**Background**

We sell light belt-driven toy models (hammers, saws, grindstones) to collectors and to families who run them under an adult's eye. Buyers keep asking for something real to drive them. We want a small stationary toy steam engine, heated by methylated spirit and supplied with its burner and whatever is needed to fill it.

**Goals**

- Drive one light model: about 1,000 rpm with a mean torque of at least 8 N mm, from steam at 1 bar gauge.
- Run for at least 10 minutes on one filling. The spirit must run out before the water does.
- Relieve the boiler without help: shut at 1.0 bar, open by 1.3 bar, at a setting that the owner cannot alter.
- Works cost of no more than 110 euros complete, at 1,000 engines a year.

**Constraints**

- Footprint up to 230 x 145 mm without the loose burner, and height up to 175 mm.
- Mass up to 1 kg, dry, with all accessories.
- It stands free on a table or is screwed to our layout boards, which need four 7 mm holes at 188 x 106 mm.
- Our pulleys fit a 1/8 inch shaft and need 15 mm of free length.
- The boiler is tested at 3 bar. The engine must bear 1.5 bar with its shaft held still.
- It must survive a hand that leans on the boiler with 100 N, and a 30 N sideways push on the chimney's top or on the flywheel, without lasting damage.
- Use is indoors, with wet steam at 120 C, an open flame, oil and spilt spirit.
- The maker is a small sheet-metal and model-engineering workshop. It has no press tools, and the volume does not pay for any. All soldering is done by hand.

**Design reasoning**

### What 8 N mm asks of a cylinder

A single-acting piston of 9 mm bore gives 63.6 mm² x 0.1 N/mm² = 6.4 N at 1 bar. Over an 18 mm stroke the ideal mean torque is 6.4 x 18 / 2π = 18 N mm. After leakage, throttling and friction I estimate 11 N mm at 1,000 rpm, still to be tested. With the same losses a 7 mm bore would give under 7 N mm, so 9 mm stands.

The other governing cases are 3 bar in the boiler, 9.5 N on the piston at 1.5 bar, and the hand loads.

### Fitting boiler and engine on one base

| Choice | Alternative | Why it loses |
|---|---|---|
| Boiler lying down | The same pot upright | The flame sees 15 cm² of bottom instead of some 70 cm² of barrel. With 47 mm below it for the burner, it ends 164 mm up, leaving 11 mm for a chimney |
| Engine beside the boiler | Engine in line with it | 136 + 130 = 266 mm, over the 230 mm limit |
| Rocking cylinder that is its own valve | Fixed cylinder with slide valve | Adds a crosshead, eccentric, valve and chest, all hand fitted, which strains the cost limit |
| Folded 1 mm base | Flat 2 mm plate of the same footprint | About 200 g heavier, which takes the engine past 1 kg |
| Cast flywheel | Turned from bar | About 420 g of brass bar to leave 140 g |

The board's 188 x 106 mm pattern sets the base: a 201 x 121 mm flat with sloping skirts. Boiler and firebox take the back, the engine the front.

### A boiler from stock tube

The cost limit and the lack of press tools point to stock 1.75 inch brass tube with spun ends. With a 0.7 mm wall, 3 bar gives 0.3 x 21.5 / 0.7 = 9.2 MPa. A flat 0.8 mm end would reach about 150 MPa, too much for brass softened by soldering, so the ends are crowned by 1.2 mm.

The boiler holds about 157 ml and is filled by measure with 105 ml. The measuring cup holds that to the foot of its flared lip, and about 115 ml if filled to the brim, which still leaves 42 ml for steam. Every fixed joint on it is silver soldered, because a boiler that runs dry would melt soft solder.

It needs no strap. A peg in one end lies in a hole in the deck's turned-down apron. At the other end a stud under the barrel is bolted to a shelf on the cradle plate.

### A valve that cannot be screwed shut

The safety valve is also the filler plug, which saves a second bush. Its spring gives 0.5 N/mm x 4.5 mm = 2.25 N. The O-ring seals on a 5.06 mm circle, or 20.1 mm², so it opens at 1.12 bar. A nut would let the owner reset it; instead the stem is peened over the spring's retainer, against a shoulder. The stem's tip just touches a correct fill.

### Keeping the rocking faces shut

The rod is rigid with the piston, so the 9 mm crank throw at 85 mm centres rocks the cylinder 12.2 degrees in all. Its port, 13 mm from the pivot, moves 1.4 mm either way between an inlet and an exhaust slot. In mid-swing 0.6 mm of lap a side separates them.

Steam on the cylinder's closed end also tips it off its face: 6.4 N x 10.8 mm = 69 N mm per bar, or about 80 with steam between the faces. The pivot spring gives 2 N/mm x 3.5 mm = 6.9 N, acting 15.5 mm from the tipping edge. That is 108 N mm, enough to about 1.35 bar and so above the safety valve, if the pivot pin bears at the near end of its hole. If it bears at the far end, the lever is 16 mm and the faces can gape slightly from just under 1 bar, so the far end of the hole must be relieved and the seal tested. The price is friction. Trapped water can still lift the face and escape.

### Carrying the crank over

The 58 mm flywheel's rim weighs about 89 g and stores 0.33 J at 1,000 rpm, three power strokes' worth. Its hub runs between the legs of a U bracket with 0.6 mm of float, and so locates the shaft. A 30 N push on one leg gives 30 x 31 / 4.9 = 190 MPa, which mild sheet may not bear; this bracket is S355.

### Spirit outside, flame inside

The tank stays outside the firebox, and two tubes feed wicks under the boiler. The cups are 19 mm tall; 18 ml of spirit reaches only 11 mm up. That spirit holds 18 x 0.8 x 26 = 374 kJ. Boiling 105 g of water away takes about 273 kJ, so the flame would have to deliver 73 % of its heat to run the boiler dry. I expect much less.

### Materials and processes for 1,000 a year

| Pieces | Material | Process and what it asks |
|---|---|---|
| Base, cylinder bracket | DC01, 1 and 1.5 mm | Laser, brake, paint; holes clear of bends |
| Bearing bracket | S355, 1.5 mm | The same; holes reamed in line after bending |
| Side walls, deck; cradle plate | DC01, 0.8; 1.2 mm | Laser, brake, spot weld, heat-resistant black; flat laps |
| Barrel, chimney | C260 tube | Saw and drill; flare the annealed chimney |
| Boiler ends, tank, its top and lid, funnel bowl, measuring cup | C260 sheet | Spin; rounded corners |
| Bush, valve body, retainer, stud, peg, piston, cylinder plug, cups, spout, chimney collar | C360 | Turn from bar |
| Valve stem | C260 | Turn; ductile enough to peen |
| Cylinder; port and face blocks | C360 | Turn and ream; mill, then lap after soldering |
| Flywheel | CC754S | Sand cast, turn; 2 degrees of draft, 2.6 mm web |
| Crankshaft, piston rod | C10C rod | Bend; flatten the rod's eye |
| Crank collar; pivot pin | 11SMnPb30; 303 stainless | Turn |
| Steam pipe; feed tubes | Copper; C260 | Bend |
| Springs | 304 stainless | Coil |

Nuts, screws, rivets, O-ring, filler washer and wicks are bought in standard sizes.

### Order of assembly

1. Silver solder the boiler, its fittings, the steam pipe and the port block in a fixture. Test at 3 bar, then lap the port face.
2. Weld and paint the firebox and flare the chimney into it. Slide the boiler through the cradle until its peg enters the apron, and fit the stud's nuts.
3. Rivet both brackets to the base. Set the firebox on it, fold its tabs under, and screw on the port block.
4. Hold the flywheel between the legs, pass the crankshaft through and tighten the set screw.
5. Solder cylinder, plug and face block; lap the face; screw in the pivot pin; slide in the piston and rod. Enter pivot and eye together, then set the spring to 4.5 mm with two locked nuts.
6. Build the safety valve, burner and funnel. Pack the measuring cup and the printed instructions with them.

### Check against the brief

| Target | Verdict |
|---|---|
| 1,000 rpm, 8 N mm | To be tested; estimate 11 N mm |
| 10 minutes' running | To be tested; 18 ml must cover the warm-up too, so the wicks must burn less than 1.8 ml a minute |
| Spirit out before water | To be tested; the sum above favours it for 18 ml, but a tank filled past its ledge holds more |
| Shut at 1.0 bar, open by 1.3, fixed setting | Fixed setting met. Pressure to be tested on each valve: 1.12 bar by calculation, but 10 % spring scatter alone gives 1.01 to 1.23, a thin margin at the lower end, so springs must be sorted by load before peening |
| 110 euros | Not costed, which must be done before release; stock tube, folded sheet and the rocking cylinder serve it |
| 230 x 145 x 175 mm | Met: 209 x 129 x 156 mm |
| 1 kg | Met: about 910 g, 46 g of it the measuring cup |
| Board holes | Met: four of 7 mm at 188 x 106 mm; on a table it stands on its skirts |
| Pulley, 15 mm free | Met: 1/8 inch shaft, 17.2 mm free at the worst end of the float |
| 3 bar test | Barrel 9.2 MPa, some 28 at the edge of a hole, against about 75 for soft brass; crowned ends to be tested |
| 1.5 bar, shaft held | Crankshaft about 45 MPa, pivot pin at most about 108 MPa, against yield at some 180 and 205; the port faces lift and leak from about 1.35 bar, or sooner if the pin bears at the far end of its hole; set screw's grip to be tested |
| 100 N on the boiler | To be tested; the deck's end wall is estimated to yield only a little above 100 N, a thin margin; if it yields, the deck needs thicker sheet than 0.8 mm |
| 30 N on chimney or flywheel | Tube 20 MPa of about 75, bracket leg 190 MPa of 355; deck and base sheet, rivets and, for a push at the wheel's rim, crankshaft to be tested |
| No press tools | Met: sheet is laser cut, folded or spun, and the rod's eye hammered |
| Wet steam, flame, oil, spirit | Tin-silver solder melts at about 221 C and EPDM seals bear steam at 120 C, but mineral oil swells them and must be kept out of the boiler; paint to be tested against flame and spirit |

Some weak spots remain, and the first two are curbed only by printed instructions, not yet written, that the owner must follow. Both stay open: the client must say whether that is enough, or the boiler needs a level plug and the tank an absorbent filling. There is no water gauge, so safety rests on the measured fill. With a funnel alone the owner would have to guess 105 ml, so a measuring cup is supplied, at a small cost in money and weight, and the printed instructions must say to empty the cooled boiler first: on top of 52 ml left from the last run, a full cup leaves no room for steam. A burner on its side weeps through its vent and cups, and lit wicks would set that spirit on fire. Tubes that feed open wicks freely cannot hold it back, but the low, broad tank tips only when it is lifted. The same instructions must therefore have an adult fill the burner cold and only to its ledge, wipe up spills before lighting it, keep it level while it burns, and let it go out before burner or engine is carried. The lid's grip depends on how closely two spun tapers match, so each pair must be tried together. At the ends of tolerance the piston's clearance grows from 0.03 to 0.07 mm and wastes steam, so pistons must be matched to bores. A worn safety valve is replaced whole.

design.py (build123d, millimetres) builds the pieces and their assembly, and ends with product, the parts list, where each made piece names the folder of its shop programs. Its other words: bodies: what moves as one, the first standing still; joins: how the copies of a body hold; joints: a tree, each at 0 in the pose drawn; holds_by: the pair that keeps a setting, or hand, or load; loops: pins that close a linkage; springs: their two ends; order: each copy with the way it comes from, and how far; show: about six seconds of the product at work; comes_out: pulls right out; beside: lies by the product; yearly: how many are made in a year; spec: the ratings, loads, sizes and flows of such a product. Part 1 of 2:

FILE: design.py
"""Stationary toy steam engine with an oscillating cylinder, with its spirit burner, funnel and measuring cup."""
from math import acos, asin, atan2, cos, degrees, hypot, radians, sin, sqrt, tan

from build123d import *


SHEET, PLATE, BRASS = 0.8, 1.5, 0.5  # firebox sheet, bracket strip, spun brass
SOLDER_GAP = 0.1  # on the diameter
PITCH = {2.5: 0.45, 3: 0.5, 8: 0.75}  # M2.5, M3 and M8 fine
BREAK = 0.3  # chamfer of turned edges

# Base
BASE_L, BASE_W, BASE_H, SKIRT_ANGLE = 201, 121, 6, 65  # length and width of the flat top
BASE_T = 1  # bears a hand that leans on the engine
MITRE_GAP = 0.15  # the mitres open into a small corner relief
SKIRT_L = (BASE_H - BASE_T * (2 - cos(radians(SKIRT_ANGLE)))) / sin(radians(SKIRT_ANGLE))
SKIRTS = [(0, BASE_W, BASE_L), (90, BASE_L, BASE_W), (180, BASE_W, BASE_L), (270, BASE_L, BASE_W)]  # turn, length, across
FIXING_D, FIXING_X, FIXING_Y = 7, 188, 106

# Firebox
FIRE_X0, FIRE_X1, FIRE_W, FIRE_H, LIP, DECK_L = -83, 41, 57.5, 72.5, 4.5, 25
TAB_W, TAB_L, TAB_PITCH, CUT_PLAY = 8, 5, 96, 0.3  # tabs folded under the base
FLANGE, FLANGE_H = 10, 66  # laps for the spot welds
END_GAP = 0.5  # under the deck's end wall, so that the side walls seat on the base
DOOR_W, DOOR_H, DOOR_R = 40, 26, 10  # admits the burner
AIR_D, AIR_PITCH, AIR_Z, AIR_HOLES = 8, 14, 12, 3  # in the wall under the chimney
APRON = 20  # the deck's turned-down edge, welded to the walls; it carries the boiler's end
CRADLE_T = 1.2  # bears a hand that leans on the boiler
SHELF_W, SHELF_L, SHELF_NOTCH, RELIEF = 34, 8, 5.5, 4  # folded from the cradle and slotted; the barrel is bolted down on it
FIRE_X, FIRE_L = (FIRE_X0 + FIRE_X1) / 2, FIRE_X1 - FIRE_X0
INNER_W, DECK_W, DECK_H = FIRE_W - 2 * SHEET, FIRE_W - 6 * SHEET, FIRE_H - SHEET
DECK_Z, APRON_FLANGE_H, CRADLE_W = BASE_H + DECK_H, FLANGE_H - DECK_H + APRON, INNER_W - 4 * CRADLE_T

# Chimney
CHIMNEY_X, CHIMNEY_D, CHIMNEY_H, FLARE_D, FLARE_H = -70.5, 18, 78, 25, 7
COLLAR_D, COLLAR_H = 20.5, 8.5
FLUE_HOLE, SWAGE_D, SWAGE_H = 18.4, 20.5, 1.5  # the foot is swaged under the deck

# Boiler; it has no level plug or glass, and is filled by measure
BOILER_D, BOILER_L, BOILER_Y, BOILER_Z, END_PROUD = 1.75 * IN, 105, 29, 75, 3
BOILER_WALL, END_T, END_H, CROWN_D, CROWN_H = 0.7, 0.8, 8, 24, 1.2  # ends crowned against the pressure
STUD_D, STUD_L, STUD_HEAD_D, STUD_HEAD_H, STUD_HOLE = 3, 7, 6, 1.5, 3.6
STUD_DROP, STUD_X = 7, FIRE_X1 - 4.5  # one stud in the end, one under the barrel
PEG_L, PEG_POINT, PEG_HOLE = 5, 0.8, STUD_D + CUT_PLAY  # the stud in the end is a plain peg that slides into the apron
CROWN_X = FIRE_X0 + DECK_L
BOILER_X, BOILER_TOP, STUD_Z = CROWN_X + END_PROUD, BOILER_Z + BOILER_D / 2, BOILER_Z - STUD_DROP
PEG_HOLE_Z = STUD_Z + CUT_PLAY / 2  # the peg lies on the bottom of its hole
BARREL_STUD_Z = BOILER_Z - sqrt((BOILER_D - 2 * BOILER_WALL) ** 2 - STUD_HEAD_D ** 2) / 2
SHELF_H = BOILER_Z - BASE_H - sqrt(BOILER_D ** 2 - STUD_HOLE ** 2) / 2
SHELF_ROOT = SHELF_H - 2.5 * CRADLE_T

# Safety valve, which is also the filler plug
VALVE_X, VALVE_D, VALVE_H, HEAD_D, HEAD_H, DOME_D = 32.5, 11.5, 7, 8.5, 1.5, 5
KNURL_TEETH, KNURL_ROWS, KNURL_DEPTH, DIAMOND_W, DIAMOND_H = 22, 4, 0.2, 1.5, 2.5
FILLER_D, FILLER_L, FILLER_NECK_D, FILLER_NECK_W = 8, 6, 7, 1.5  # M8 x 0.75, whose core takes the funnel
BUSH_D, BUSH_L, BUSH_FLANGE, BUSH_MOUTH = 10.4, 5, 1, 8.4  # short, so that the valve draws from the top of the steam space
VENT_D, CHAMBER_D, CHAMBER_H = 3.5, 5.5, 2
SEAT_D, HEAD_GAP = 6, 0.6  # the O-ring seats in a 90 degree cone and keeps the head clear of the body
STEM_D, TENON_D, PEEN_D, PEEN_H = 2.5, 1.8, 2.7, 0.6  # peened over the retainer, so that the setting cannot be altered
RETAINER_D, RETAINER_T, SPIGOT_D, SPIGOT_H, RETAINER_HOLE = 5.5, 1.5, 3.7, 1, 1.85
VALVE_SPRING = dict(wire=0.5, outer=5, active_coils=12, free_length=17, fitted_length=12.5)  # lifts at 1.1 bar
VALVE_LIFT = 1.5  # where the spring balances 1.5 bar

# Engine: the line of centres rises from the cylinder's pivot to the crankshaft
PIVOT_X, FACE_Y, PIVOT_Z, CENTRES, RISE, THROW = -27, -43, 31, 85, 6, 9
SHAFT_X, SHAFT_Z = PIVOT_X + CENTRES * cos(radians(RISE)), PIVOT_Z + CENTRES * sin(radians(RISE))
SWING = degrees(asin(THROW / CENTRES))
CRANK_LEAN = degrees(acos((SHAFT_Z - PIVOT_Z) / THROW))  # with the cylinder level
PIN_X = SHAFT_X - THROW * sin(radians(CRANK_LEAN))

# Port block and its bracket; x runs from the pivot
BLOCK_X0, BLOCK_X1, BLOCK_T, BLOCK_H, BRACKET_X0, BRACKET_X1 = -18.5, 8, 6.5, 13, -20, 9.5
PORT_D, PORT_ARM, PORT_DEPTH, PASSAGE_D, SOCKET_DEPTH = 1.4, 13, 3.5, 2.5, 2.5
PORT_L, PORT_W, PORT_SLOT, PORT_LAP = 2.5, 1.5, 0.8, 0.6  # the ports open in shallow slots, each for 128 degrees of the crank
PORTS = [(-PORT_ARM * cos(radians(SWING)), side * (PORT_W + PORT_LAP)) for side in (1, -1)]  # inlet, exhaust
RECESS_D, RECESS_H = 6, 1.3  # clears the pivot's collar
BLOCK_SCREWS, SCREW_HOLE, BLOCK_TAPPED, BLOCK_DRILLED = [(-8, -3), (5, -3)], 2.7, 4.2, 4.9  # from behind the bracket
FOOT_L, FOOT_RIVETS, BRACKET_HOLE = 12.5, [(-14, 8), (3.5, 8)], 3.4

# Cylinder and piston; x runs from the pivot
CYLINDER_D, CYLINDER_X0, CYLINDER_L, CYLINDER_OFF, PLUG_HEAD = 11, -16, 45.5, 9.5, 0.6
FACE_X0, FACE_X1, FACE_T, FACE_H = -15.5, 6.5, 6, 10
BORE, PLUG_L = 9, 2
PISTON_D, PISTON_L, OIL_GROOVES, GROOVE_W, GROOVE_D = BORE - 0.03, 18, (13, 16), 1, 8.2
PIVOT_THREAD, PIVOT_L = 2.5, 19.5
PIVOT_HOLE, PIVOT_D, PIVOT_PLAIN = 3, 2.95, 9
PIVOT_IN, PIVOT_COLLAR_D, PIVOT_COLLAR_T = 3.5, 5, 1  # screwed in after lapping; the collar squares it on the face
PIVOT_NECK_D, PIVOT_NECK_W = 1.9, 1  # thread relief
PIVOT_SPRING = dict(wire=0.5, outer=4.6, active_coils=4, free_length=8, fitted_length=4.5)  # keeps the faces shut until the safety valve lifts
ROD_D, EYE_L, EYE_END, EYE_R, EYE_D, EYE_PLAY = 3, 9.5, 4.5, 2, 3.25, 0.4
ROD_L, ROD_THREAD, PISTON_TAPPED, PISTON_DRILLED = 76, 6, 7, 9  # the length runs from the eye
EYE_T, EYE_W, EYE_NECK = 0.4 * ROD_D, 1.96 * ROD_D, 1.2 * ROD_D  # hammered flat
ROD_Y, SPRING_Y = FACE_Y - CYLINDER_OFF, FACE_Y + BLOCK_T + PLATE
NUT_Y = SPRING_Y + PIVOT_SPRING["fitted_length"]

# Crankshaft, flywheel and bearing bracket
SHAFT_D, SHAFT_L, CRANK_Y, CRANK_PIN_L, CRANK_BEND = IN / 8, 44, -44.5, 12, 3.2
CRANK_COLLAR_D, CRANK_COLLAR_T = 5.5, 1.5
WHEEL_D, WHEEL_W, WHEEL_Y, RIM_D, HUB_D, NOSE_D, HUB_FRONT = 58, 10, -26.5, 45, 15.5, 13, 12.2
WEB_HOLES, WEB_HOLE_D, WEB_PCD, WEB_FILLET = 4, 10.5, 29.5, 1.5
WEB_T, DRAFT = 2.6, 2  # as thin as sand casting fills
HUB_BACK, HUB_BORE, SET_SCREW_AT = 6.7, 3.2, 9  # lengths run from the web's middle
BEARING_W, BEARING_H, BEARING_Y, BEARING_HOLE = 13, 43.5, -40.5, 3.25
BEARING_SPAN, BEARING_RIVETS = 22.5, [(0, 7.5), (0, 15)]
RIVETS = [(PIVOT_X + x, FACE_Y + BLOCK_T + y) for x, y in FOOT_RIVETS] + [(SHAFT_X + x, BEARING_Y + y) for x, y in BEARING_RIVETS]

# Steam pipe
PIPE_D, PIPE_RISER, PIPE_ARCH, PIPE_LEAN = 3.5, 2, 18, 6
PIPE_BEND, PIPE_LOW = 7, 46  # the low run leaves a straight end for the bender's clamp
PIPE_IN, TUBE_WALL = 4, 0.5
PIPE_X, PIPE_Y = PIVOT_X - PORT_ARM, FACE_Y + BLOCK_T / 2
SOCKET_Z = BLOCK_H / 2 / cos(radians(RISE)) - PORT_ARM * tan(radians(RISE))  # the socket's mouth, above the pivot
BARREL_HOLES = [(PIPE_X, 1, PIPE_D), (VALVE_X, 1, BUSH_D), (STUD_X, -1, STUD_D)]  # place, top or bottom, what goes in

# Burner; x and y run from the tank's middle
BURNER_AT, TANK_D, TANK_H, BEAD_H, TRENCH = (73, -94.5), 48, 17, 1.7, 3
SEAM_H, SEAM_FLARE = 1.5, 15  # the tank's edge is flared, so that the bead locks on it
SEAM_IN, SEAM_OUT, SEAM_UP = -2 * BRASS - SOLDER_GAP / 2, BRASS + SOLDER_GAP / 2, BRASS + SOLDER_GAP
LID_D, LID_PLUG_D, LID_H, LID_CURL, LID_Z = 40.5, 31.5, 8, 2, 12.5
LID_TAPER, LID_TIGHT = 4, 0.03  # a thumb wedges the lid in its neck, and a coin under the curl frees it
NECK_Z, LEDGE_D, LEDGE_Z = 18.5, 27, 11  # 18 ml of spirit reach the ledge
BREATHER_D, BREATHER_AT = 1, 3.2  # down the slope from the neck
FEED_D = 4
FEED_Z = BRASS + SOLDER_GAP + FEED_D / 2  # the tubes run on along the tank's floor and are soldered to it too
LONG_FEED, LONG_BEND = [(-6, 10), (-69.5, 9), (-82, -5)], 24  # start, corner, wick cup
SHORT_FEED, SHORT_BEND = [(-5, -16.5), (-52.5, -6.5), (-58.5, 1.5)], 8
CUP_D, CUP_H = 9, 19
WICK_D, WICK_H, WICK_R = 8, 22.5, 2  # the frayed tips are trimmed
CUP_BORE, CUP_FLOOR, FEED_SHORT_OF = 7.5, 1, 3  # the tubes end short of the cups' middles

# Funnel; z runs from the middle of the bowl's sphere
FUNNEL_AT, FUNNEL_TURN, BOWL_R, MOUTH_D, MOUTH_Z = (-34.5, -87.5), -6, 16, 35, 3.5
SPOUT_D, SPOUT_TIP_D, SPOUT_L = 6.5, 5, 14.5
SPOUT_BORE, SPOUT_FLANGE_D, SPOUT_FLANGE_T = 3.5, 12, 0.6
SPOUT_NECK_D, SPOUT_NECK = 9, 2.7  # stands on the filler bush and holds the bowl clear of it
AIR_FLAT, AIR_FLAT_Z = 2.6, -1.4  # a flat down the spout lets the boiler's air out
SPOUT_Z = -sqrt((BOWL_R - BRASS) ** 2 - (SPOUT_FLANGE_D / 2) ** 2)
FUNNEL_TILT = degrees(asin(BOWL_R / hypot(SPOUT_L - SPOUT_Z, SPOUT_TIP_D / 2)) - atan2(SPOUT_TIP_D / 2, SPOUT_L - SPOUT_Z))

# Measuring cup; 105 ml of water reach the foot of its flared lip
MEASURE_AT, MEASURE_D, MEASURE_H, MEASURE_LIP = (-70, -142), 60, 38.8, 3

# Bought parts
THIN_NUT_AF, THIN_NUT_H = 5, 1.25  # ISO 4035 M2.5, a locked pair
NUT_AF, NUT_H = 5.5, 1.5  # ISO 4035 M3, a locked pair
SET_SCREW_D, SET_SCREW_L, KEY_AF, KEY_DEPTH = 3, 4, 1.5, 2  # ISO 4026 M3
SCREW_D, SCREW_L, SCREW_HEAD_D, SCREW_KEY_AF, SCREW_KEY_DEPTH = 2.5, 5, 4.5, 2, 1.4  # ISO 4762 M2.5
RIVET_D, RIVET_HOLE, RIVET_HEAD_D, RIVET_HEAD_H, RIVET_GRIP = 2.5, 2.7, 4.4, 1.5, PLATE + BASE_T
RING_BORE, RING_CORD = STEM_D, 1.5  # 50 Shore A
WASHER_D, WASHER_T, WASHER_SQUEEZE = 11, 1, 0.15  # stretched over the valve's thread, it stays in the neck

# Heights in the safety valve
VALVE_Z = BOILER_TOP + BUSH_FLANGE + WASHER_T - WASHER_SQUEEZE
STEM_Z = VALVE_Z + VALVE_H + HEAD_GAP
RING_Z = STEM_Z - (HEAD_GAP + (SEAT_D - RING_BORE - RING_CORD) / 2) / (1 + sqrt(2))
CHAMBER_Z = VALVE_Z - FILLER_L + CHAMBER_H
RETAINER_Z = CHAMBER_Z - VALVE_SPRING["fitted_length"]  # a dipstick: the two-thirds fill of 105 ml just wets the tip
STEM_L, TENON_L = STEM_Z - RETAINER_Z - SPIGOT_H, SPIGOT_H + RETAINER_T

UP, DOWN = (Align.CENTER, Align.CENTER, Align.MIN), (Align.CENTER, Align.CENTER, Align.MAX)
TO_RIGHT, TO_LEFT, TO_BACK, TO_FRONT, TO_FLOOR = (0, 90, 0), (0, -90, 0), (-90, 0, 0), (90, 0, 0), (180, 0, 0)  # turns of a piece's z


def sheet_section(thickness, radius, *corners):
    """Formed sheet in section: the metal lies left of the line through the rounded corners."""
    with BuildSketch() as section:
        with BuildLine():
            FilletPolyline(*corners, radius=radius)
            offset(amount=thickness, side=Side.LEFT)
        make_face()
    return section.sketch


def folded(plane, length, thickness, *corners):
    """A strip whose bends have an inside radius of one thickness."""
    with BuildPart() as strip:
        with BuildSketch(plane):
            add(sheet_section(thickness, 2 * thickness, *corners))
        extrude(amount=length, dir=plane.z_dir)
    return strip.part


def spun(thickness, radius, *corners):
    with BuildPart() as shell:
        with BuildSketch(Plane.XZ):
            add(sheet_section(thickness, radius, *corners))
        revolve()
    return shell.part


def bent(path, diameter, wall=None):
    with BuildPart() as stock:
        with BuildSketch(Plane(path @ 0, z_dir=path % 0)):
            Circle(diameter / 2)
            if wall:
                Circle(diameter / 2 - wall, mode=Mode.SUBTRACT)
        sweep(path=path)
    return stock.part


def ring(outside, bore, height):
    with BuildPart() as piece:
        Cylinder(outside / 2, height, align=UP)
        Hole(bore / 2)
    return piece.part


def drill(at, along, diameter, depth):
    """Cuts a hole of that full depth, ending in the drill's point, into the open part."""
    with Locations(Plane(at, z_dir=along).offset(depth)):
        Cylinder(diameter / 2, depth + 1, align=DOWN, mode=Mode.SUBTRACT)
        Cone(diameter / 2, 0, 0.3 * diameter, align=UP, mode=Mode.SUBTRACT)


def groove(z, diameter, width):
    """Cuts a groove, from z downward, round the open part."""
    with BuildSketch(Plane.XZ, mode=Mode.PRIVATE) as section, Locations((diameter / 2, z)):
        Rectangle(diameter, width, align=(Align.MIN, Align.MAX))
    revolve(section.sketch, mode=Mode.SUBTRACT)


def rims(piece, diameter):
    """The round edges of that diameter, from the lowest up."""
    return piece.edges().filter_by(GeomType.CIRCLE).filter_by(lambda e: abs(2 * e.radius - diameter) < 1e-3).sort_by(Axis.Z)


def skirt_outline(length):
    """The flat of one skirt, which widens downward to meet its neighbours in a mitre."""
    top = length / 2 + BASE_T * sin(radians(SKIRT_ANGLE)) - MITRE_GAP
    foot = top + SKIRT_L * cos(radians(SKIRT_ANGLE))
    return [(-top, 0), (-foot, -SKIRT_L), (foot, -SKIRT_L), (top, 0)]


def base_top():
    with BuildSketch() as top:
        Rectangle(BASE_L, BASE_W)
        with GridLocations(FIXING_X, FIXING_Y, 2, 2):
            Circle(FIXING_D / 2, mode=Mode.SUBTRACT)
        with Locations(*RIVETS):
            Circle(RIVET_HOLE / 2, mode=Mode.SUBTRACT)
        with Locations((FIRE_X, BOILER_Y)), GridLocations(TAB_PITCH, INNER_W + CUT_PLAY, 2, 2):
            Rectangle(TAB_W + 2 * CUT_PLAY, 2 * SHEET + CUT_PLAY, mode=Mode.SUBTRACT)
    return top.sketch


def make_base():
    with BuildPart() as base:
        extrude(Pos(Z=BASE_H) * base_top(), -BASE_T)
        for turn, length, across in SKIRTS:
            fold = Plane(Rot(Z=turn) * Pos(across / 2, 0, BASE_H - 2 * BASE_T) * Plane.YZ.location)
            with BuildSketch(fold), Locations((0, 1.5 * BASE_T)):
                Rectangle(length, BASE_T)
            revolve(axis=Axis(fold.origin, fold.x_dir), revolution_arc=SKIRT_ANGLE)
            with BuildSketch(Plane(fold.location * Rot(X=SKIRT_ANGLE - 90)).offset(BASE_T)):
                Polygon(*skirt_outline(length))
            extrude(amount=BASE_T)
    return base.part


def make_side_wall(tab=None):
    with BuildPart() as wall:
        add(folded(Plane.YZ.offset(-FIRE_L / 2), FIRE_L, SHEET, (LIP, FIRE_H), (0, FIRE_H), (0, 0)))
        with BuildSketch(Plane.YZ.offset(-TAB_PITCH / 2), Plane.YZ.offset(TAB_PITCH / 2)):
            add(tab or sheet_section(SHEET, 2 * SHEET, (0, 0), (0, -BASE_T - SHEET), (TAB_L, -BASE_T - SHEET)))
        extrude(amount=TAB_W / 2, both=True)
    return wall.part


def end_channel(height, thickness=SHEET):
    """A cross wall of the firebox, with the flanges that lie inside the side walls."""
    return folded(Plane.XY, height, thickness, (FLANGE, INNER_W / 2), (0, INNER_W / 2), (0, -INNER_W / 2), (FLANGE, -INNER_W / 2))


def cradle_openings():
    with BuildSketch() as openings:
        RectangleRounded(DOOR_W, 2 * DOOR_H, DOOR_R)
        with Locations((0, BOILER_Z - BASE_H)):
            Circle(BOILER_D / 2 + CUT_PLAY)
        with Locations((0, SHELF_ROOT)):
            Rectangle(SHELF_W + 2 * RELIEF, BOILER_D / 2, align=(Align.CENTER, Align.MIN))
            with GridLocations(SHELF_W + RELIEF, 0, 2, 1):
                Circle(RELIEF / 2)
    return openings.sketch


def make_cradle_plate():
    with BuildPart() as plate:
        add(end_channel(FLANGE_H, CRADLE_T))
        Box(CRADLE_T, CRADLE_W, FIRE_H, align=(Align.MIN, Align.CENTER, Align.MIN))
        extrude(Plane.YZ * cradle_openings(), CRADLE_T, mode=Mode.SUBTRACT)
        add(folded(Plane.XZ.offset(-SHELF_W / 2), SHELF_W, CRADLE_T, (SHELF_L, SHELF_H), (0, SHELF_H), (0, SHELF_ROOT)))
        with BuildSketch(Plane.YZ), Locations((0, SHELF_H)):
            SlotCenterToCenter(2 * SHELF_NOTCH, STUD_HOLE, 90)
        extrude(amount=SHELF_L, mode=Mode.SUBTRACT)
    return plate.part


def make_deck():
    with BuildPart() as deck:
        add(Pos(Z=END_GAP) * end_channel(FLANGE_H - END_GAP))
        add(Pos(DECK_L - SHEET, 0, DECK_H - APRON) * end_channel(APRON_FLANGE_H))
        add(folded(Plane.XZ.offset(-DECK_W / 2), DECK_W, SHEET, (DECK_L, DECK_H - APRON), (DECK_L, DECK_H), (0, DECK_H), (0, END_GAP)))
        with Locations((CHIMNEY_X - FIRE_X0, 0, DECK_H)):
            Hole(FLUE_HOLE / 2, SHEET)
        with Locations(Location((DECK_L, 0, PEG_HOLE_Z - BASE_H), TO_RIGHT)):
            Hole(PEG_HOLE / 2, SHEET)
        with BuildSketch(Plane.YZ), Locations((0, AIR_Z)), GridLocations(AIR_PITCH, 0, AIR_HOLES, 1):
            Circle(AIR_D / 2)
        extrude(amount=SHEET, mode=Mode.SUBTRACT)
    return deck.part


def make_chimney_collar():
    return ring(COLLAR_D, CHIMNEY_D + SOLDER_GAP, COLLAR_H)


def make_chimney():
    """An annealed tube whose two ends are flared in one stroke, once it stands in the deck."""
    waist = SWAGE_H * (FLUE_HOLE - CHIMNEY_D) / (SWAGE_D - FLUE_HOLE) - SHEET
    return spun(BRASS, (BRASS, FLARE_H), (SWAGE_D / 2, -SHEET - SWAGE_H), (CHIMNEY_D / 2, waist),
                (CHIMNEY_D / 2, CHIMNEY_H - FLARE_H), (FLARE_D / 2, CHIMNEY_H))

def make_boiler_barrel():
    with BuildPart() as barrel:
        with BuildSketch(Plane.YZ):
            Circle(BOILER_D / 2)
            Circle(BOILER_D / 2 - BOILER_WALL, mode=Mode.SUBTRACT)
        extrude(amount=BOILER_L)
        for x, side, diameter in BARREL_HOLES:
            with Locations((x - BOILER_X, 0, side * BOILER_D / 2)):
                Hole((diameter + SOLDER_GAP) / 2, diameter)
    return barrel.part


def make_boiler_end():
    radius = (BOILER_D - SOLDER_GAP) / 2 - BOILER_WALL
    return spun(END_T, (CROWN_D, 3 * END_T), (0, 0), (CROWN_D / 2, 0), (radius, CROWN_H), (radius, END_H))

def make_stud_end():
    with BuildPart() as end:
        add(make_boiler_end())
        with Locations((STUD_DROP, 0)):
            Hole((STUD_D + SOLDER_GAP) / 2)
    return end.part


def headed_stud(length, point):
    with BuildPart() as stud:
        Cylinder(STUD_HEAD_D / 2, STUD_HEAD_H, align=DOWN)
        Cylinder(STUD_D / 2, length, align=UP)
        chamfer(rims(stud, STUD_D)[-1], point)
    return stud.part


def make_boiler_stud():
    return headed_stud(STUD_L, BREAK)


def make_boiler_peg():
    return headed_stud(PEG_L, PEG_POINT)


def make_filler_bush():
    with BuildPart() as bush:
        Cylinder(VALVE_D / 2, BUSH_FLANGE, align=UP)
        Cylinder(BUSH_D / 2, BUSH_L - BUSH_FLANGE, align=DOWN)
        with Locations((0, 0, BUSH_FLANGE)):
            CounterSinkHole(FILLER_D / 2, BUSH_MOUTH / 2, counter_sink_angle=90)
        chamfer(rims(bush, BUSH_D)[0], BREAK)
    return bush.part


def make_valve_body():
    core, rise = VALVE_D - 2 * KNURL_DEPTH, (VALVE_H - 2 * BREAK) / (KNURL_ROWS + 1)
    with BuildPart() as diamond:
        with BuildSketch(Plane.YZ.offset(core / 2 - KNURL_DEPTH / 2)):
            Polygon((DIAMOND_W / 2, 0), (0, DIAMOND_H / 2), (-DIAMOND_W / 2, 0), (0, -DIAMOND_H / 2))
        extrude(amount=1.5 * KNURL_DEPTH, taper=45)
    with BuildPart() as body:
        Cylinder(core / 2, VALVE_H, align=UP)
        Cylinder(FILLER_D / 2, FILLER_L, align=DOWN)
        chamfer(rims(body, core)[-1], 2 * BREAK - KNURL_DEPTH)
        chamfer(rims(body, FILLER_D)[0], 2 * BREAK)
        groove(0, FILLER_NECK_D, FILLER_NECK_W)
        with Locations((0, 0, VALVE_H)):
            CounterSinkHole(VENT_D / 2, SEAT_D / 2, counter_sink_angle=90)
        with Locations((0, 0, -FILLER_L)):
            Hole(CHAMBER_D / 2, CHAMBER_H)
        with Locations(*[Location((0, 0, row * rise), row * 180 / KNURL_TEETH) for row in range(1, KNURL_ROWS + 1)]), PolarLocations(0, KNURL_TEETH):
            add(diamond.part)
    return body.part


def make_valve_stem(tail_d=PEEN_D, tail_h=PEEN_H):
    with BuildPart() as stem:
        Cylinder(HEAD_D / 2, HEAD_H, align=UP)
        Cylinder(STEM_D / 2, STEM_L, align=DOWN)
        chamfer(rims(stem, HEAD_D)[-1], BREAK)
        with Locations((0, 0, HEAD_H)):
            Sphere(DOME_D / 2, arc_size1=0, align=UP)
        with Locations((0, 0, -STEM_L - TENON_L)):
            Cylinder(TENON_D / 2, TENON_L, align=UP)
            Cylinder(tail_d / 2, tail_h, align=DOWN)
    return stem.part


def make_valve_retainer():
    with BuildPart() as retainer:
        Cylinder(RETAINER_D / 2, RETAINER_T, align=DOWN)
        Cylinder(SPIGOT_D / 2, SPIGOT_H, align=UP)  # centres the spring
        Hole(RETAINER_HOLE / 2)
    return retainer.part


def pipe_path():
    """From the boiler's top over an arch, down the firebox, and forward into the port block."""
    low, block = PIPE_LOW - BOILER_TOP, PIPE_Y - BOILER_Y
    with BuildLine(Plane.YZ) as path:
        Line((0, -PIPE_IN), (0, PIPE_RISER))
        arch = CenterArc((-PIPE_ARCH, PIPE_RISER), PIPE_ARCH, 0, 180 - PIPE_LEAN)
        knee = (arch @ 1).Y - ((arch @ 1).Z - low) * tan(radians(PIPE_LEAN))
        FilletPolyline(arch @ 1, (knee, low), (block, low), (block, PIVOT_Z + SOCKET_Z - SOCKET_DEPTH - BOILER_TOP), radius=PIPE_BEND)
    return path.wire()


def make_steam_pipe():
    return bent(pipe_path(), PIPE_D, TUBE_WALL)


def make_cylinder_bracket():
    height = PIVOT_Z - BASE_H
    with BuildPart() as bracket:
        add(folded(Plane.YZ.offset(BRACKET_X0), BRACKET_X1 - BRACKET_X0, PLATE, (0, height + BLOCK_H), (0, 0), (FOOT_L, 0)))
        split(bisect_by=Plane(Location((0, 0, height), (0, -RISE, 0))).offset(BLOCK_H / 2), keep=Keep.BOTTOM)
        with Locations(Location((0, 0, height), TO_FRONT) * Rot(Z=RISE)):
            Hole(BRACKET_HOLE / 2)
            with Locations(*BLOCK_SCREWS):
                Hole(SCREW_HOLE / 2)
        with Locations(*FOOT_RIVETS):
            Hole(RIVET_HOLE / 2)
    return bracket.part


def block_passages():
    """The pipe's socket and the inlet, which stand plumb in the sloping block, and the exhaust under them."""
    mouth, down = (Vector(v).rotate(Axis.Y, RISE) for v in ((-PORT_ARM, BLOCK_T / 2, SOCKET_Z), (0, 0, -1)))
    x, z = PORTS[1]
    return [(mouth, down, PIPE_D + SOLDER_GAP, SOCKET_DEPTH), (mouth, down, PASSAGE_D, SOCKET_Z),
            ((x, BLOCK_T / 2, -BLOCK_H / 2), (0, 0, 1), PASSAGE_D, BLOCK_H / 2 + z)]


def port_slots(*places):
    """Cuts the ports' slots into the face of the open part."""
    with BuildSketch(Plane.XZ, mode=Mode.PRIVATE) as slots, Locations(*places):
        SlotOverall(PORT_L, PORT_W)
    extrude(slots.sketch, PORT_SLOT, both=True, mode=Mode.SUBTRACT)


def make_port_block():
    with BuildPart() as block:
        with Locations((BLOCK_X0, 0)):
            Box(BLOCK_X1 - BLOCK_X0, BLOCK_T, BLOCK_H, align=(Align.MIN, Align.MIN, Align.CENTER))
        with Locations(Plane.XZ):
            CounterBoreHole(PIVOT_HOLE / 2, RECESS_D / 2, RECESS_H)
        port_slots(*PORTS)
        for x, z in PORTS:
            drill((x, 0, z), (0, 1, 0), PORT_D, PORT_DEPTH)
        for hole in block_passages():
            drill(*hole)
        for x, z in BLOCK_SCREWS:
            drill((x, BLOCK_T, z), (0, -1, 0), SCREW_D - PITCH[SCREW_D], BLOCK_DRILLED)
        with Locations(Plane.XZ.offset(-BLOCK_T)), Locations(*BLOCK_SCREWS):
            Hole(SCREW_D / 2, BLOCK_TAPPED)
    return block.part


def make_face_block():
    with BuildPart() as block:
        with BuildSketch(Plane.YZ.offset(FACE_X0)):
            Rectangle(FACE_T, FACE_H, align=(Align.MAX, Align.CENTER))
            with Locations((-CYLINDER_OFF, 0)):
                Circle((CYLINDER_D + SOLDER_GAP) / 2, mode=Mode.SUBTRACT)
        extrude(amount=FACE_X1 - FACE_X0)
        with Locations(Rot(*TO_BACK)):
            CounterSinkHole(PIVOT_THREAD / 2, PIVOT_HOLE / 2, counter_sink_angle=90)
            with Locations((-PORT_ARM, 0)):
                Hole(PORT_D / 2)
        port_slots((-PORT_ARM, 0))
    return block.part


def make_cylinder():
    with BuildPart() as cylinder:
        Cylinder(CYLINDER_D / 2, CYLINDER_L, align=UP)
        Hole(BORE / 2)
        chamfer([rims(cylinder, CYLINDER_D)[-1], rims(cylinder, BORE)[-1]], BREAK)
        with Locations(Location((0, BORE / 2, -PORT_ARM - CYLINDER_X0), TO_FRONT)):
            Hole(PORT_D / 2, BORE / 2)
    return cylinder.part


def make_cylinder_plug():
    with BuildPart() as plug:
        Cylinder(CYLINDER_D / 2, PLUG_HEAD, align=DOWN)
        Cylinder((BORE - SOLDER_GAP) / 2, PLUG_L, align=UP)
        chamfer([rims(plug, CYLINDER_D)[0], rims(plug, BORE - SOLDER_GAP)[-1]], BREAK)
    return plug.part


def make_pivot_pin():
    with BuildPart() as pin:
        with Locations((0, 0, -PIVOT_IN)):
            Cylinder(PIVOT_THREAD / 2, PIVOT_IN + PIVOT_L, align=UP)
        chamfer(rims(pin, PIVOT_THREAD), BREAK)
        groove(0, PIVOT_NECK_D, PIVOT_NECK_W)
        Cylinder(PIVOT_D / 2, PIVOT_PLAIN, align=UP)
        Cylinder(PIVOT_COLLAR_D / 2, PIVOT_COLLAR_T, align=UP)
    return pin.part


def make_piston():
    with BuildPart() as piston:
        Cylinder(PISTON_D / 2, PISTON_L, align=UP)
        chamfer(rims(piston, PISTON_D), BREAK)
        for z in OIL_GROOVES:
            groove(z, GROOVE_D, GROOVE_W)
        Hole(ROD_D / 2, PISTON_TAPPED)
        drill((0, 0, 0), (0, 0, 1), ROD_D - PITCH[ROD_D], PISTON_DRILLED)
    return piston.part


def make_piston_rod():
    neck = EYE_END - EYE_L - EYE_NECK
    with BuildPart() as rod:
        with BuildSketch(Plane.YZ.offset(EYE_END - EYE_L)) as eye:
            Rectangle(EYE_T, EYE_W)
        with BuildSketch(Plane.YZ.offset(neck)) as shank:
            Circle(ROD_D / 2)
        loft()
        extrude(eye.sketch, EYE_L)
        fillet(rod.edges().filter_by(Axis.Y).group_by(Axis.X)[-1], EYE_R)
        extrude(shank.sketch, -ROD_L - neck)
        with Locations(Plane.XZ):
            Hole(EYE_D / 2)
    return rod.part


def make_bearing_bracket():
    with BuildPart() as bracket:
        add(folded(Plane.YZ.offset(-BEARING_W / 2), BEARING_W, PLATE, (0, BEARING_H), (0, 0), (BEARING_SPAN, 0), (BEARING_SPAN, BEARING_H)))
        with Locations(Location((0, 0, SHAFT_Z - BASE_H), TO_FRONT)):
            Hole(BEARING_HOLE / 2)
        with Locations(*BEARING_RIVETS):
            Hole(RIVET_HOLE / 2)
    return bracket.part


def crank_path():
    with BuildLine(Plane.YZ) as path:
        FilletPolyline((-CRANK_PIN_L, -THROW), (0, -THROW), (0, 0), (SHAFT_L, 0), radius=CRANK_BEND)
    return path.wire()


def make_crankshaft():
    return bent(crank_path(), SHAFT_D)


def make_crank_collar():
    return ring(CRANK_COLLAR_D, EYE_D, CRANK_COLLAR_T)


def wheel_casting(stock=0):
    """The drafted wheel, with that much machining stock on the rim and the hub's ends."""
    lean, web, rim, outside = tan(radians(DRAFT)), WEB_T / 2, WHEEL_W / 2 + stock, WHEEL_D / 2 + stock
    parting = outside + rim * lean if stock else outside
    with BuildPart() as casting:
        with BuildSketch(Plane.XZ) as section:
            for side, hub in ((1, HUB_FRONT + stock), (-1, HUB_BACK + stock)):
                half = [(0, 0), (parting, 0), (outside, rim), (RIM_D / 2 + (rim - web) * lean, rim),
                        (RIM_D / 2, web), (HUB_D / 2, web), (HUB_D / 2 - (hub - web) * lean, hub), (0, hub)]
                Polygon(*[(r, side * z) for r, z in half[::side]])
            fillet(section.vertices().filter_by(lambda v: abs(abs(v.Y) - web) < 1e-3), WEB_FILLET)
        revolve()
    return casting.part


def make_flywheel():
    with BuildPart() as wheel:
        add(wheel_casting())
        groove(HUB_FRONT, NOSE_D, HUB_FRONT - WHEEL_W / 2)
        Hole(HUB_BORE / 2)
        chamfer(rims(wheel, WHEEL_D), BREAK)
        with PolarLocations(WEB_PCD / 2, WEB_HOLES, 180 / WEB_HOLES):
            Hole(WEB_HOLE_D / 2)
        with Locations(Location((0, -NOSE_D / 2, SET_SCREW_AT), TO_FRONT)):
            Hole(SET_SCREW_D / 2, NOSE_D / 2)
    return wheel.part


def toward(start, end):
    return (Vector(end) - Vector(start)).normalized()


def seam(out=0, up=0):
    """A place in the seam's section, from the outside of the tank's flared edge."""
    return Vector(TANK_D / 2, TANK_H - SEAM_H) + Vector(out, SEAM_H + up).rotate(Axis.Z, -SEAM_FLARE)


def make_tank():
    with BuildPart() as tank:
        add(spun(BRASS, 3 * BRASS, (0, 0), (TANK_D / 2, 0), seam(up=-SEAM_H), seam()))
        for start, corner, _ in (LONG_FEED, SHORT_FEED):
            drill((*start, FEED_Z), toward(start, corner), FEED_D + SOLDER_GAP, TANK_D / 2)
    return tank.part


def plug_radius(z):
    """The lid's taper, at that height above the tank's bottom."""
    return LID_PLUG_D / 2 + (z - LID_Z) * tan(radians(LID_TAPER))


def top_corners():
    """The upper face of the tank's top: a slope up from the tank's wall, the tapered neck, and a ledge."""
    return [seam(SEAM_IN, -TRENCH), *[Vector(plug_radius(z) - LID_TIGHT / 2, z) for z in (NECK_Z, LEDGE_Z)], (LEDGE_D / 2, LEDGE_Z)]


def breather():
    """A hole square to the slope, under the lid's rim."""
    trench, shoulder = map(Plane.XZ.from_local_coords, top_corners()[:2])
    slope = toward(shoulder, trench)
    return shoulder + slope * BREATHER_AT, slope.rotate(Axis.Y, 90), BREATHER_D, 2 * BRASS


def tank_top(radii, *lip):
    with BuildPart() as top:
        add(spun(BRASS, (*radii, 2 * BRASS, 3 * BRASS, 2 * BRASS), *lip, *top_corners()))
        drill(*breather())
    return top.part


def make_tank_top():
    """Its lip is spun open, and rolled shut round the tank's edge once it lies in the flare."""
    return tank_top([1.5 * BRASS] * 2, seam(SEAM_OUT, SEAM_UP - BEAD_H), seam(SEAM_OUT, SEAM_UP), seam(SEAM_IN, SEAM_UP))


def make_tank_lid():
    rim = LID_D / 2 - BRASS
    return spun(BRASS, 3 * BRASS, (0, 0), (plug_radius(LID_Z), 0), (plug_radius(LID_Z + LID_H), LID_H), (rim, LID_H), (rim, LID_H - LID_CURL))


def feed_path(points, radius):
    start, corner, cup = (Vector(point) - points[0] for point in points)
    with BuildLine() as path:
        FilletPolyline(cup + toward(cup, corner) * FEED_SHORT_OF, corner, start, radius=radius)
    return path.wire()


def make_long_feed_tube():
    return bent(feed_path(LONG_FEED, LONG_BEND), FEED_D, TUBE_WALL)


def make_short_feed_tube():
    return bent(feed_path(SHORT_FEED, SHORT_BEND), FEED_D, TUBE_WALL)


def make_wick_cup():
    with BuildPart() as cup:
        Cylinder(CUP_D / 2, CUP_H, align=UP)
        with Locations((0, 0, CUP_H)):
            Hole(CUP_BORE / 2, CUP_H - CUP_FLOOR)
        drill((CUP_D / 2, 0, FEED_Z), (-1, 0, 0), FEED_D + SOLDER_GAP, CUP_D / 3)
    return cup.part


def make_wick():
    with BuildPart() as wick:
        with Locations((0, 0, WICK_H)):
            Cylinder(WICK_D / 2, WICK_H - FEED_Z - FEED_D, align=DOWN)
            Cylinder(WICK_D / 4, WICK_H - CUP_FLOOR, align=DOWN)  # a thinned tail leaves the feed open
        fillet(rims(wick, WICK_D)[-1], WICK_R)
    return wick.part


def make_funnel_bowl():
    opening = degrees(asin((SPOUT_NECK_D + SOLDER_GAP) / 2 / (BOWL_R - BRASS)))
    with BuildPart() as bowl:
        with BuildSketch(Plane.XZ):
            with BuildLine():
                CenterArc((0, 0), BOWL_R, opening - 90, 90 - opening)
                TangentArc((BOWL_R, 0), (MOUTH_D / 2, MOUTH_Z), tangent=(0, 1))
                offset(amount=BRASS, side=Side.LEFT)
            make_face()
        revolve()
    return bowl.part


def make_funnel_spout():
    with BuildPart() as spout:
        Cylinder(SPOUT_FLANGE_D / 2, SPOUT_FLANGE_T, align=UP)
        Cylinder(SPOUT_NECK_D / 2, SPOUT_NECK, align=DOWN)
        with Locations((0, 0, -SPOUT_L)):
            Cone(SPOUT_TIP_D / 2, SPOUT_D / 2, SPOUT_L - SPOUT_NECK, align=UP)
        Hole(SPOUT_BORE / 2)
        with Locations((AIR_FLAT, 0, AIR_FLAT_Z)):
            Box(SPOUT_NECK_D, SPOUT_NECK_D, SPOUT_L, align=(Align.MIN, Align.CENTER, Align.MAX), mode=Mode.SUBTRACT)
    return spout.part


def make_measuring_cup():
    wall = MEASURE_D / 2
    return spun(BRASS, 3 * BRASS, (0, 0), (wall, 0), (wall, MEASURE_H), (wall + MEASURE_LIP, MEASURE_H + MEASURE_LIP))


def coil(spring):
    return ring(spring["outer"], spring["outer"] - 2 * spring["wire"], spring["fitted_length"])


def make_valve_spring():
    return coil(VALVE_SPRING)


def make_pivot_spring():
    return coil(PIVOT_SPRING)


def make_filler_washer():
    return ring(WASHER_D, FILLER_NECK_D, WASHER_T)


def make_o_ring():
    with BuildPart() as seal:
        Torus((RING_BORE + RING_CORD) / 2, RING_CORD / 2)
    return seal.part


def hex_nut(diameter, flats, height):
    with BuildPart() as nut:
        with BuildSketch():
            RegularPolygon(flats / 2, 6, major_radius=False)
        extrude(amount=height)
        Hole(diameter / 2)
    return nut.part


def make_boiler_nut():
    return hex_nut(STUD_D, NUT_AF, NUT_H)


def make_pivot_nut():
    return hex_nut(PIVOT_THREAD, THIN_NUT_AF, THIN_NUT_H)


def hex_socket(z, flats, depth):
    """Cuts a key's socket, from z downward, into the open part."""
    with BuildSketch(Plane.XY.offset(z), mode=Mode.PRIVATE) as socket:
        RegularPolygon(flats / 2, 6, major_radius=False)
    extrude(socket.sketch, -depth, mode=Mode.SUBTRACT)

def make_set_screw():
    with BuildPart() as screw:
        Cylinder(SET_SCREW_D / 2, SET_SCREW_L, align=DOWN)
        hex_socket(0, KEY_AF, KEY_DEPTH)
    return screw.part


def make_block_screw():
    with BuildPart() as screw:
        Cylinder(SCREW_HEAD_D / 2, SCREW_D, align=UP)
        Cylinder(SCREW_D / 2, SCREW_L, align=DOWN)
        hex_socket(SCREW_D, SCREW_KEY_AF, SCREW_KEY_DEPTH)
    return screw.part


def make_rivet():
    with BuildPart() as rivet:
        with BuildSketch(Plane.XZ):
            with BuildLine():
                head = TangentArc((0, RIVET_HEAD_H), (RIVET_HEAD_D / 2, 0), tangent=(1, 0))
                Polyline(head @ 1, (0, 0), head @ 0)
            make_face()
        revolve()
        mirror(about=Plane.XY.offset(-RIVET_GRIP / 2))
        Cylinder(RIVET_D / 2, RIVET_GRIP, align=DOWN)
    return rivet.part


if __name__ == "__main__":
    pivot, valve, burner = Pos(PIVOT_X, FACE_Y, PIVOT_Z), Pos(VALVE_X, BOILER_Y), Pos(*BURNER_AT)
    cups = [burner * Plane(cup, x_dir=toward(cup, corner)).location for _, corner, cup in (LONG_FEED, SHORT_FEED)]

    funnel = Pos(*FUNNEL_AT, BOWL_R) * Rot(Z=FUNNEL_TURN) * Rot(Y=90 - FUNNEL_TILT)  # it lies on its bowl and its tip
    assembly = Compound(children=[
        Location() * make_base(),  # Base-1
        *[Location((FIRE_X, BOILER_Y, BASE_H), turn) * Pos(Y=-FIRE_W / 2) * make_side_wall() for turn in (0, 180)],  # Side wall
        Location((FIRE_X1 + CRADLE_T, BOILER_Y, BASE_H), 180) * make_cradle_plate(),  # Cradle plate-1
        Location((FIRE_X0, BOILER_Y, BASE_H)) * make_deck(),  # Deck-1
        Location((CHIMNEY_X, BOILER_Y, DECK_Z)) * make_chimney_collar(),  # Chimney collar-1
        Location((CHIMNEY_X, BOILER_Y, DECK_Z)) * make_chimney(),  # Chimney-1
        Location((BOILER_X, BOILER_Y, BOILER_Z)) * make_boiler_barrel(),  # Boiler barrel-1
        Location((BOILER_X + BOILER_L + END_PROUD, BOILER_Y, BOILER_Z), TO_LEFT) * make_boiler_end(),  # Boiler end-1
        Location((CROWN_X, BOILER_Y, BOILER_Z), TO_RIGHT) * make_stud_end(),  # Stud end-1
        Location((CROWN_X + END_T, BOILER_Y, STUD_Z), TO_LEFT) * make_boiler_peg(),  # Boiler peg-1
        Location((STUD_X, BOILER_Y, BARREL_STUD_Z), TO_FLOOR) * make_boiler_stud(),  # Boiler stud-1
        *[Location((STUD_X, BOILER_Y, BASE_H + SHELF_H - CRADLE_T - NUT_H * n), TO_FLOOR) * make_boiler_nut() for n in (0, 1)],  # Boiler nut
        valve * Pos(Z=BOILER_TOP) * make_filler_bush(),  # Filler bush-1
        valve * Pos(Z=VALVE_Z - WASHER_T) * make_filler_washer(),  # Filler washer-1
        valve * Pos(Z=VALVE_Z) * make_valve_body(),  # Valve body-1
        valve * Pos(Z=RING_Z) * make_o_ring(),  # O-ring-1
        valve * Pos(Z=STEM_Z) * make_valve_stem(),  # Valve stem-1
        valve * Pos(Z=RETAINER_Z) * make_valve_spring(),  # Valve spring-1
        valve * Pos(Z=RETAINER_Z) * make_valve_retainer(),  # Valve retainer-1
        Location((PIPE_X, BOILER_Y, BOILER_TOP)) * make_steam_pipe(),  # Steam pipe-1
        Location((PIVOT_X, FACE_Y + BLOCK_T, BASE_H)) * make_cylinder_bracket(),  # Cylinder bracket-1
        pivot * Rot(Y=-RISE) * make_port_block(),  # Port block-1
        *[pivot * Rot(Y=-RISE) * Location((x, BLOCK_T + PLATE, z), TO_BACK) * make_block_screw() for x, z in BLOCK_SCREWS],  # Block screw
        pivot * make_face_block(),  # Face block-1
        pivot * Rot(*TO_BACK) * make_pivot_pin(),  # Pivot pin-1
        Location((PIVOT_X + CYLINDER_X0, ROD_Y, PIVOT_Z), TO_RIGHT) * make_cylinder(),  # Cylinder-1
        Location((PIVOT_X + CYLINDER_X0, ROD_Y, PIVOT_Z), TO_RIGHT) * make_cylinder_plug(),  # Cylinder plug-1
        Location((PIVOT_X, SPRING_Y, PIVOT_Z), TO_BACK) * make_pivot_spring(),  # Pivot spring-1
        *[Location((PIVOT_X, NUT_Y + THIN_NUT_H * n, PIVOT_Z), TO_BACK) * make_pivot_nut() for n in (0, 1)],  # Pivot nut
        Location((PIN_X - ROD_L + ROD_THREAD, ROD_Y, PIVOT_Z), TO_LEFT) * make_piston(),  # Piston-1
        Location((PIN_X, ROD_Y, PIVOT_Z)) * make_piston_rod(),  # Piston rod-1
        Location((SHAFT_X, BEARING_Y, BASE_H)) * make_bearing_bracket(),  # Bearing bracket-1
        Location((SHAFT_X, CRANK_Y, SHAFT_Z), (0, CRANK_LEAN, 0)) * make_crankshaft(),  # Crankshaft-1
        Location((PIN_X, ROD_Y + EYE_T / 2 + EYE_PLAY, PIVOT_Z), TO_BACK) * make_crank_collar(),  # Crank collar-1
        Location((SHAFT_X, WHEEL_Y, SHAFT_Z), TO_FRONT) * make_flywheel(),  # Flywheel-1
        Location((SHAFT_X, WHEEL_Y - SET_SCREW_AT, SHAFT_Z - SHAFT_D / 2 - SET_SCREW_L), TO_FLOOR) * make_set_screw(),  # Set screw-1
        *[Location((x, y, BASE_H + PLATE)) * make_rivet() for x, y in RIVETS],  # Rivet
        burner * make_tank(),  # Tank-1
        burner * make_tank_top(),  # Tank top-1
        burner * Pos(Z=LID_Z) * make_tank_lid(),  # Tank lid-1
        burner * Pos(*LONG_FEED[0], FEED_Z) * make_long_feed_tube(),  # Long feed tube-1
        burner * Pos(*SHORT_FEED[0], FEED_Z) * make_short_feed_tube(),  # Short feed tube-1
        *[cup * make_wick_cup() for cup in cups],  # Wick cup
        *[cup * make_wick() for cup in cups],  # Wick
        funnel * make_funnel_bowl(),  # Funnel bowl-1
        funnel * Pos(Z=SPOUT_Z) * make_funnel_spout(),  # Funnel spout-1
        Pos(*MEASURE_AT) * make_measuring_cup(),  # Measuring cup-1
    ])

FRONT, BACK, ABOVE, BELOW, LEFT, RIGHT = [0, -1, 0], [0, 1, 0], [0, 0, 1], [0, 0, -1], [-1, 0, 0], [1, 0, 0]
RED, BLACK = "#a8222b paint", "#211e1d paint"  # the black is heat resistant


def made(material, finish, *names, **more):
    return {name: {"folder": name.lower().replace(" ", "_"), "material": material, "finish": finish, **more} for name in names}


def thread(male, diameter, axis, start, end):
    return {"male": male, "d": diameter, "pitch": PITCH[diameter], "from": [a * start for a in axis], "to": [a * end for a in axis]}


def put(way, travel, *copies):
    return {"put": list(copies), "from": list(way), "travel": travel}


def group(name, first, *steps):
    return {"group": name, "steps": [{"put": [first]}, *steps]}


product = {
    "name": "Toy steam engine with oscillating cylinder",
    "yearly": 1000,
    "pieces": {
        **made("steel DC01", RED, "Base", "Cylinder bracket"),
        **made("structural steel S355", RED, "Bearing bracket"),  # one tall leg takes a push on the flywheel
        **made("steel DC01", BLACK, "Cradle plate", "Deck"),
        **made("steel DC01", BLACK, "Side wall", set=True),
        **made("brass C260", "brass", "Chimney", "Valve stem", "Tank top", set=True),
        **made("brass C260", "brass", "Boiler barrel", "Boiler end", "Stud end", "Funnel bowl", "Measuring cup"),
        **made("brass C260", "brass", "Tank", "Tank lid", "Long feed tube", "Short feed tube"),
        **made("brass C360", BLACK, "Chimney collar"),
        **made("brass C360", "brass", "Boiler stud", "Boiler peg", "Valve retainer", "Port block", "Cylinder", "Cylinder plug", "Wick cup"),
        **made("brass C360", "brass", "Face block", threads=[thread(False, PIVOT_THREAD, FRONT, 0, CYLINDER_OFF - CYLINDER_D / 2)]),
        **made("brass C360", "brass", "Filler bush", threads=[thread(False, FILLER_D, ABOVE, BUSH_FLANGE - BUSH_L, BUSH_FLANGE)]),
        **made("brass C360", "brass", "Valve body", threads=[thread(True, FILLER_D, BELOW, FILLER_NECK_W, FILLER_L)]),
        **made("brass C360", "brass", "Piston", threads=[thread(False, ROD_D, ABOVE, 0, PISTON_TAPPED)]),
        **made("brass C360", "tin", "Funnel spout"),
        **made("brass CC754S", "brass", "Flywheel"),
        **made("copper", "copper", "Steam pipe"),
        **made("cold-heading steel C10C", "blackened steel", "Crankshaft"),
        **made("cold-heading steel C10C", "blackened steel", "Piston rod", threads=[thread(True, ROD_D, LEFT, ROD_L - ROD_THREAD, ROD_L)]),
        **made("free-cutting steel 11SMnPb30", "blackened steel", "Crank collar"),
        **made("stainless steel 303", "stainless steel", "Pivot pin",
               threads=[thread(True, PIVOT_THREAD, BELOW, PIVOT_NECK_W, PIVOT_IN), thread(True, PIVOT_THREAD, ABOVE, PIVOT_PLAIN, PIVOT_L)]),
        **made("stainless steel 304", "stainless steel", "Valve spring", "Pivot spring"),
        "Boiler nut": {"bought": "ISO4035 M3", "material": "brass", "finish": "brass"},
        "Pivot nut": {"bought": "ISO4035 M2.5", "material": "brass", "finish": "brass"},
        "Block screw": {"bought": f"ISO4762 M{SCREW_D}x{SCREW_L}", "material": "stainless steel 304", "finish": "stainless steel"},
        "Set screw": {"bought": f"ISO4026 M{SET_SCREW_D}x{SET_SCREW_L}"},
        "Rivet": {"bought": f"RIVET {RIVET_D}x{RIVET_GRIP:g}"},
        "O-ring": {"bought": f"ORING {RING_BORE}x{RING_CORD}", "material": "rubber EPDM"},
        "Filler washer": {"bought": f"flat rubber seal {FILLER_NECK_D} x {WASHER_D} x {WASHER_T}", "material": "rubber EPDM", "finish": "black rubber", "grams": 0.1},
        "Wick": {"bought": "round cotton wick 8 mm", "material": "cotton fabric", "finish": "#b9ad8f fabric", "grams": 0.3},
    },
    "bodies": {
        "frame": ["Base-1"],  # takes in the burner, the funnel and the measuring cup, which are loose
        "crank": ["Crankshaft-1", "Crank collar-1", "Flywheel-1", "Set screw-1"],
        "cylinder": ["Cylinder-1", "Cylinder plug-1", "Face block-1", "Pivot pin-1", "Pivot nut-1", "Pivot nut-2"],
        "piston": ["Piston-1", "Piston rod-1"],
        "valve": ["Valve body-1", "Filler washer-1", "Valve spring-1"],
        "stem": ["Valve stem-1", "O-ring-1", "Valve retainer-1"],
        "lid": ["Tank lid-1"],
    },
    "joins": [
        # Spot welds
        *[[wall, end, "weld"] for wall in ("Side wall-1", "Side wall-2") for end in ("Deck-1", "Cradle plate-1")],
        *[[wall, "Base-1", "stake"] for wall in ("Side wall-1", "Side wall-2")],
        ["Chimney-1", "Deck-1", "stake"],
        # Peened against the stem's shoulder
        ["Valve stem-1", "Valve retainer-1", "stake"],
        # Silver solder wherever the flame, a later soldering or the blackening bath reaches
        *[[piece, "Boiler barrel-1", "solder"] for piece in ("Boiler end-1", "Stud end-1", "Boiler stud-1", "Filler bush-1")],
        ["Boiler peg-1", "Stud end-1", "solder"],
        ["Chimney collar-1", "Chimney-1", "solder"],
        ["Crank collar-1", "Crankshaft-1", "solder"],
        ["Long feed tube-1", "Wick cup-1", "solder"],
        ["Short feed tube-1", "Wick cup-2", "solder"],
        # The steam pipe too is silver soldered, in a fixture, before boiler and block meet any paint
        *[["Steam pipe-1", piece, "solder"] for piece in ("Boiler barrel-1", "Port block-1")],
        # Soft tin-silver solder; cylinder, plug and face block in one heat, in a jig whose screw keeps the pivot's thread clear
        *[[piece, "Cylinder-1", "solder"] for piece in ("Cylinder plug-1", "Face block-1")],
        *[[piece, "Tank-1", "solder"] for piece in ("Tank top-1", "Long feed tube-1", "Short feed tube-1")],
        ["Funnel spout-1", "Funnel bowl-1", "solder"],
        # Thread locker for 180 C, on the threads that move and have no locknut
        ["Pivot pin-1", "Face block-1", "glue"],
        ["Piston rod-1", "Piston-1", "glue"],
        ["Set screw-1", "Flywheel-1", "glue"],
        # The wicks are pushed in, and can be pulled up to set the flame
        *[[f"Wick-{n}", f"Wick cup-{n}", "press"] for n in (1, 2)],
    ],
    "joints": [
        {"name": "crank", "type": "hinge", "on": "frame", "moves": "crank", "at": [SHAFT_X, WHEEL_Y, SHAFT_Z], "axis": FRONT},
        # The crank alone ends the next two ranges; the cylinder can also lift off its face against the spring
        {"name": "rock", "type": "hinge", "on": "frame", "moves": "cylinder", "at": [PIVOT_X, FACE_Y, PIVOT_Z], "axis": FRONT,
         "range": [RISE - SWING, RISE + SWING]},
        {"name": "stroke", "type": "slide", "on": "cylinder", "moves": "piston", "at": [PIVOT_X, ROD_Y, PIVOT_Z], "axis": RIGHT,
         "range": [PIVOT_X + CENTRES + end - PIN_X for end in (-THROW, THROW)]},
        {"name": "filler", "type": "screw", "on": "frame", "moves": "valve", "at": [VALVE_X, BOILER_Y, VALVE_Z], "axis": ABOVE,
         "pitch": PITCH[FILLER_D], "range": [0, 360 * FILLER_L / PITCH[FILLER_D]], "comes_out": True,
         "holds_by": ["Filler washer-1", "Filler bush-1"]},
        {"name": "lift", "type": "slide", "on": "valve", "moves": "stem", "at": [VALVE_X, BOILER_Y, STEM_Z], "axis": ABOVE,
         "range": [0, VALVE_LIFT], "holds_by": "load"},
        {"name": "lid", "type": "slide", "on": "frame", "moves": "lid", "at": [*BURNER_AT, LID_Z], "axis": ABOVE, "range": [0, 20],
         "comes_out": True, "holds_by": ["Tank lid-1", "Tank top-1"]},
    ],
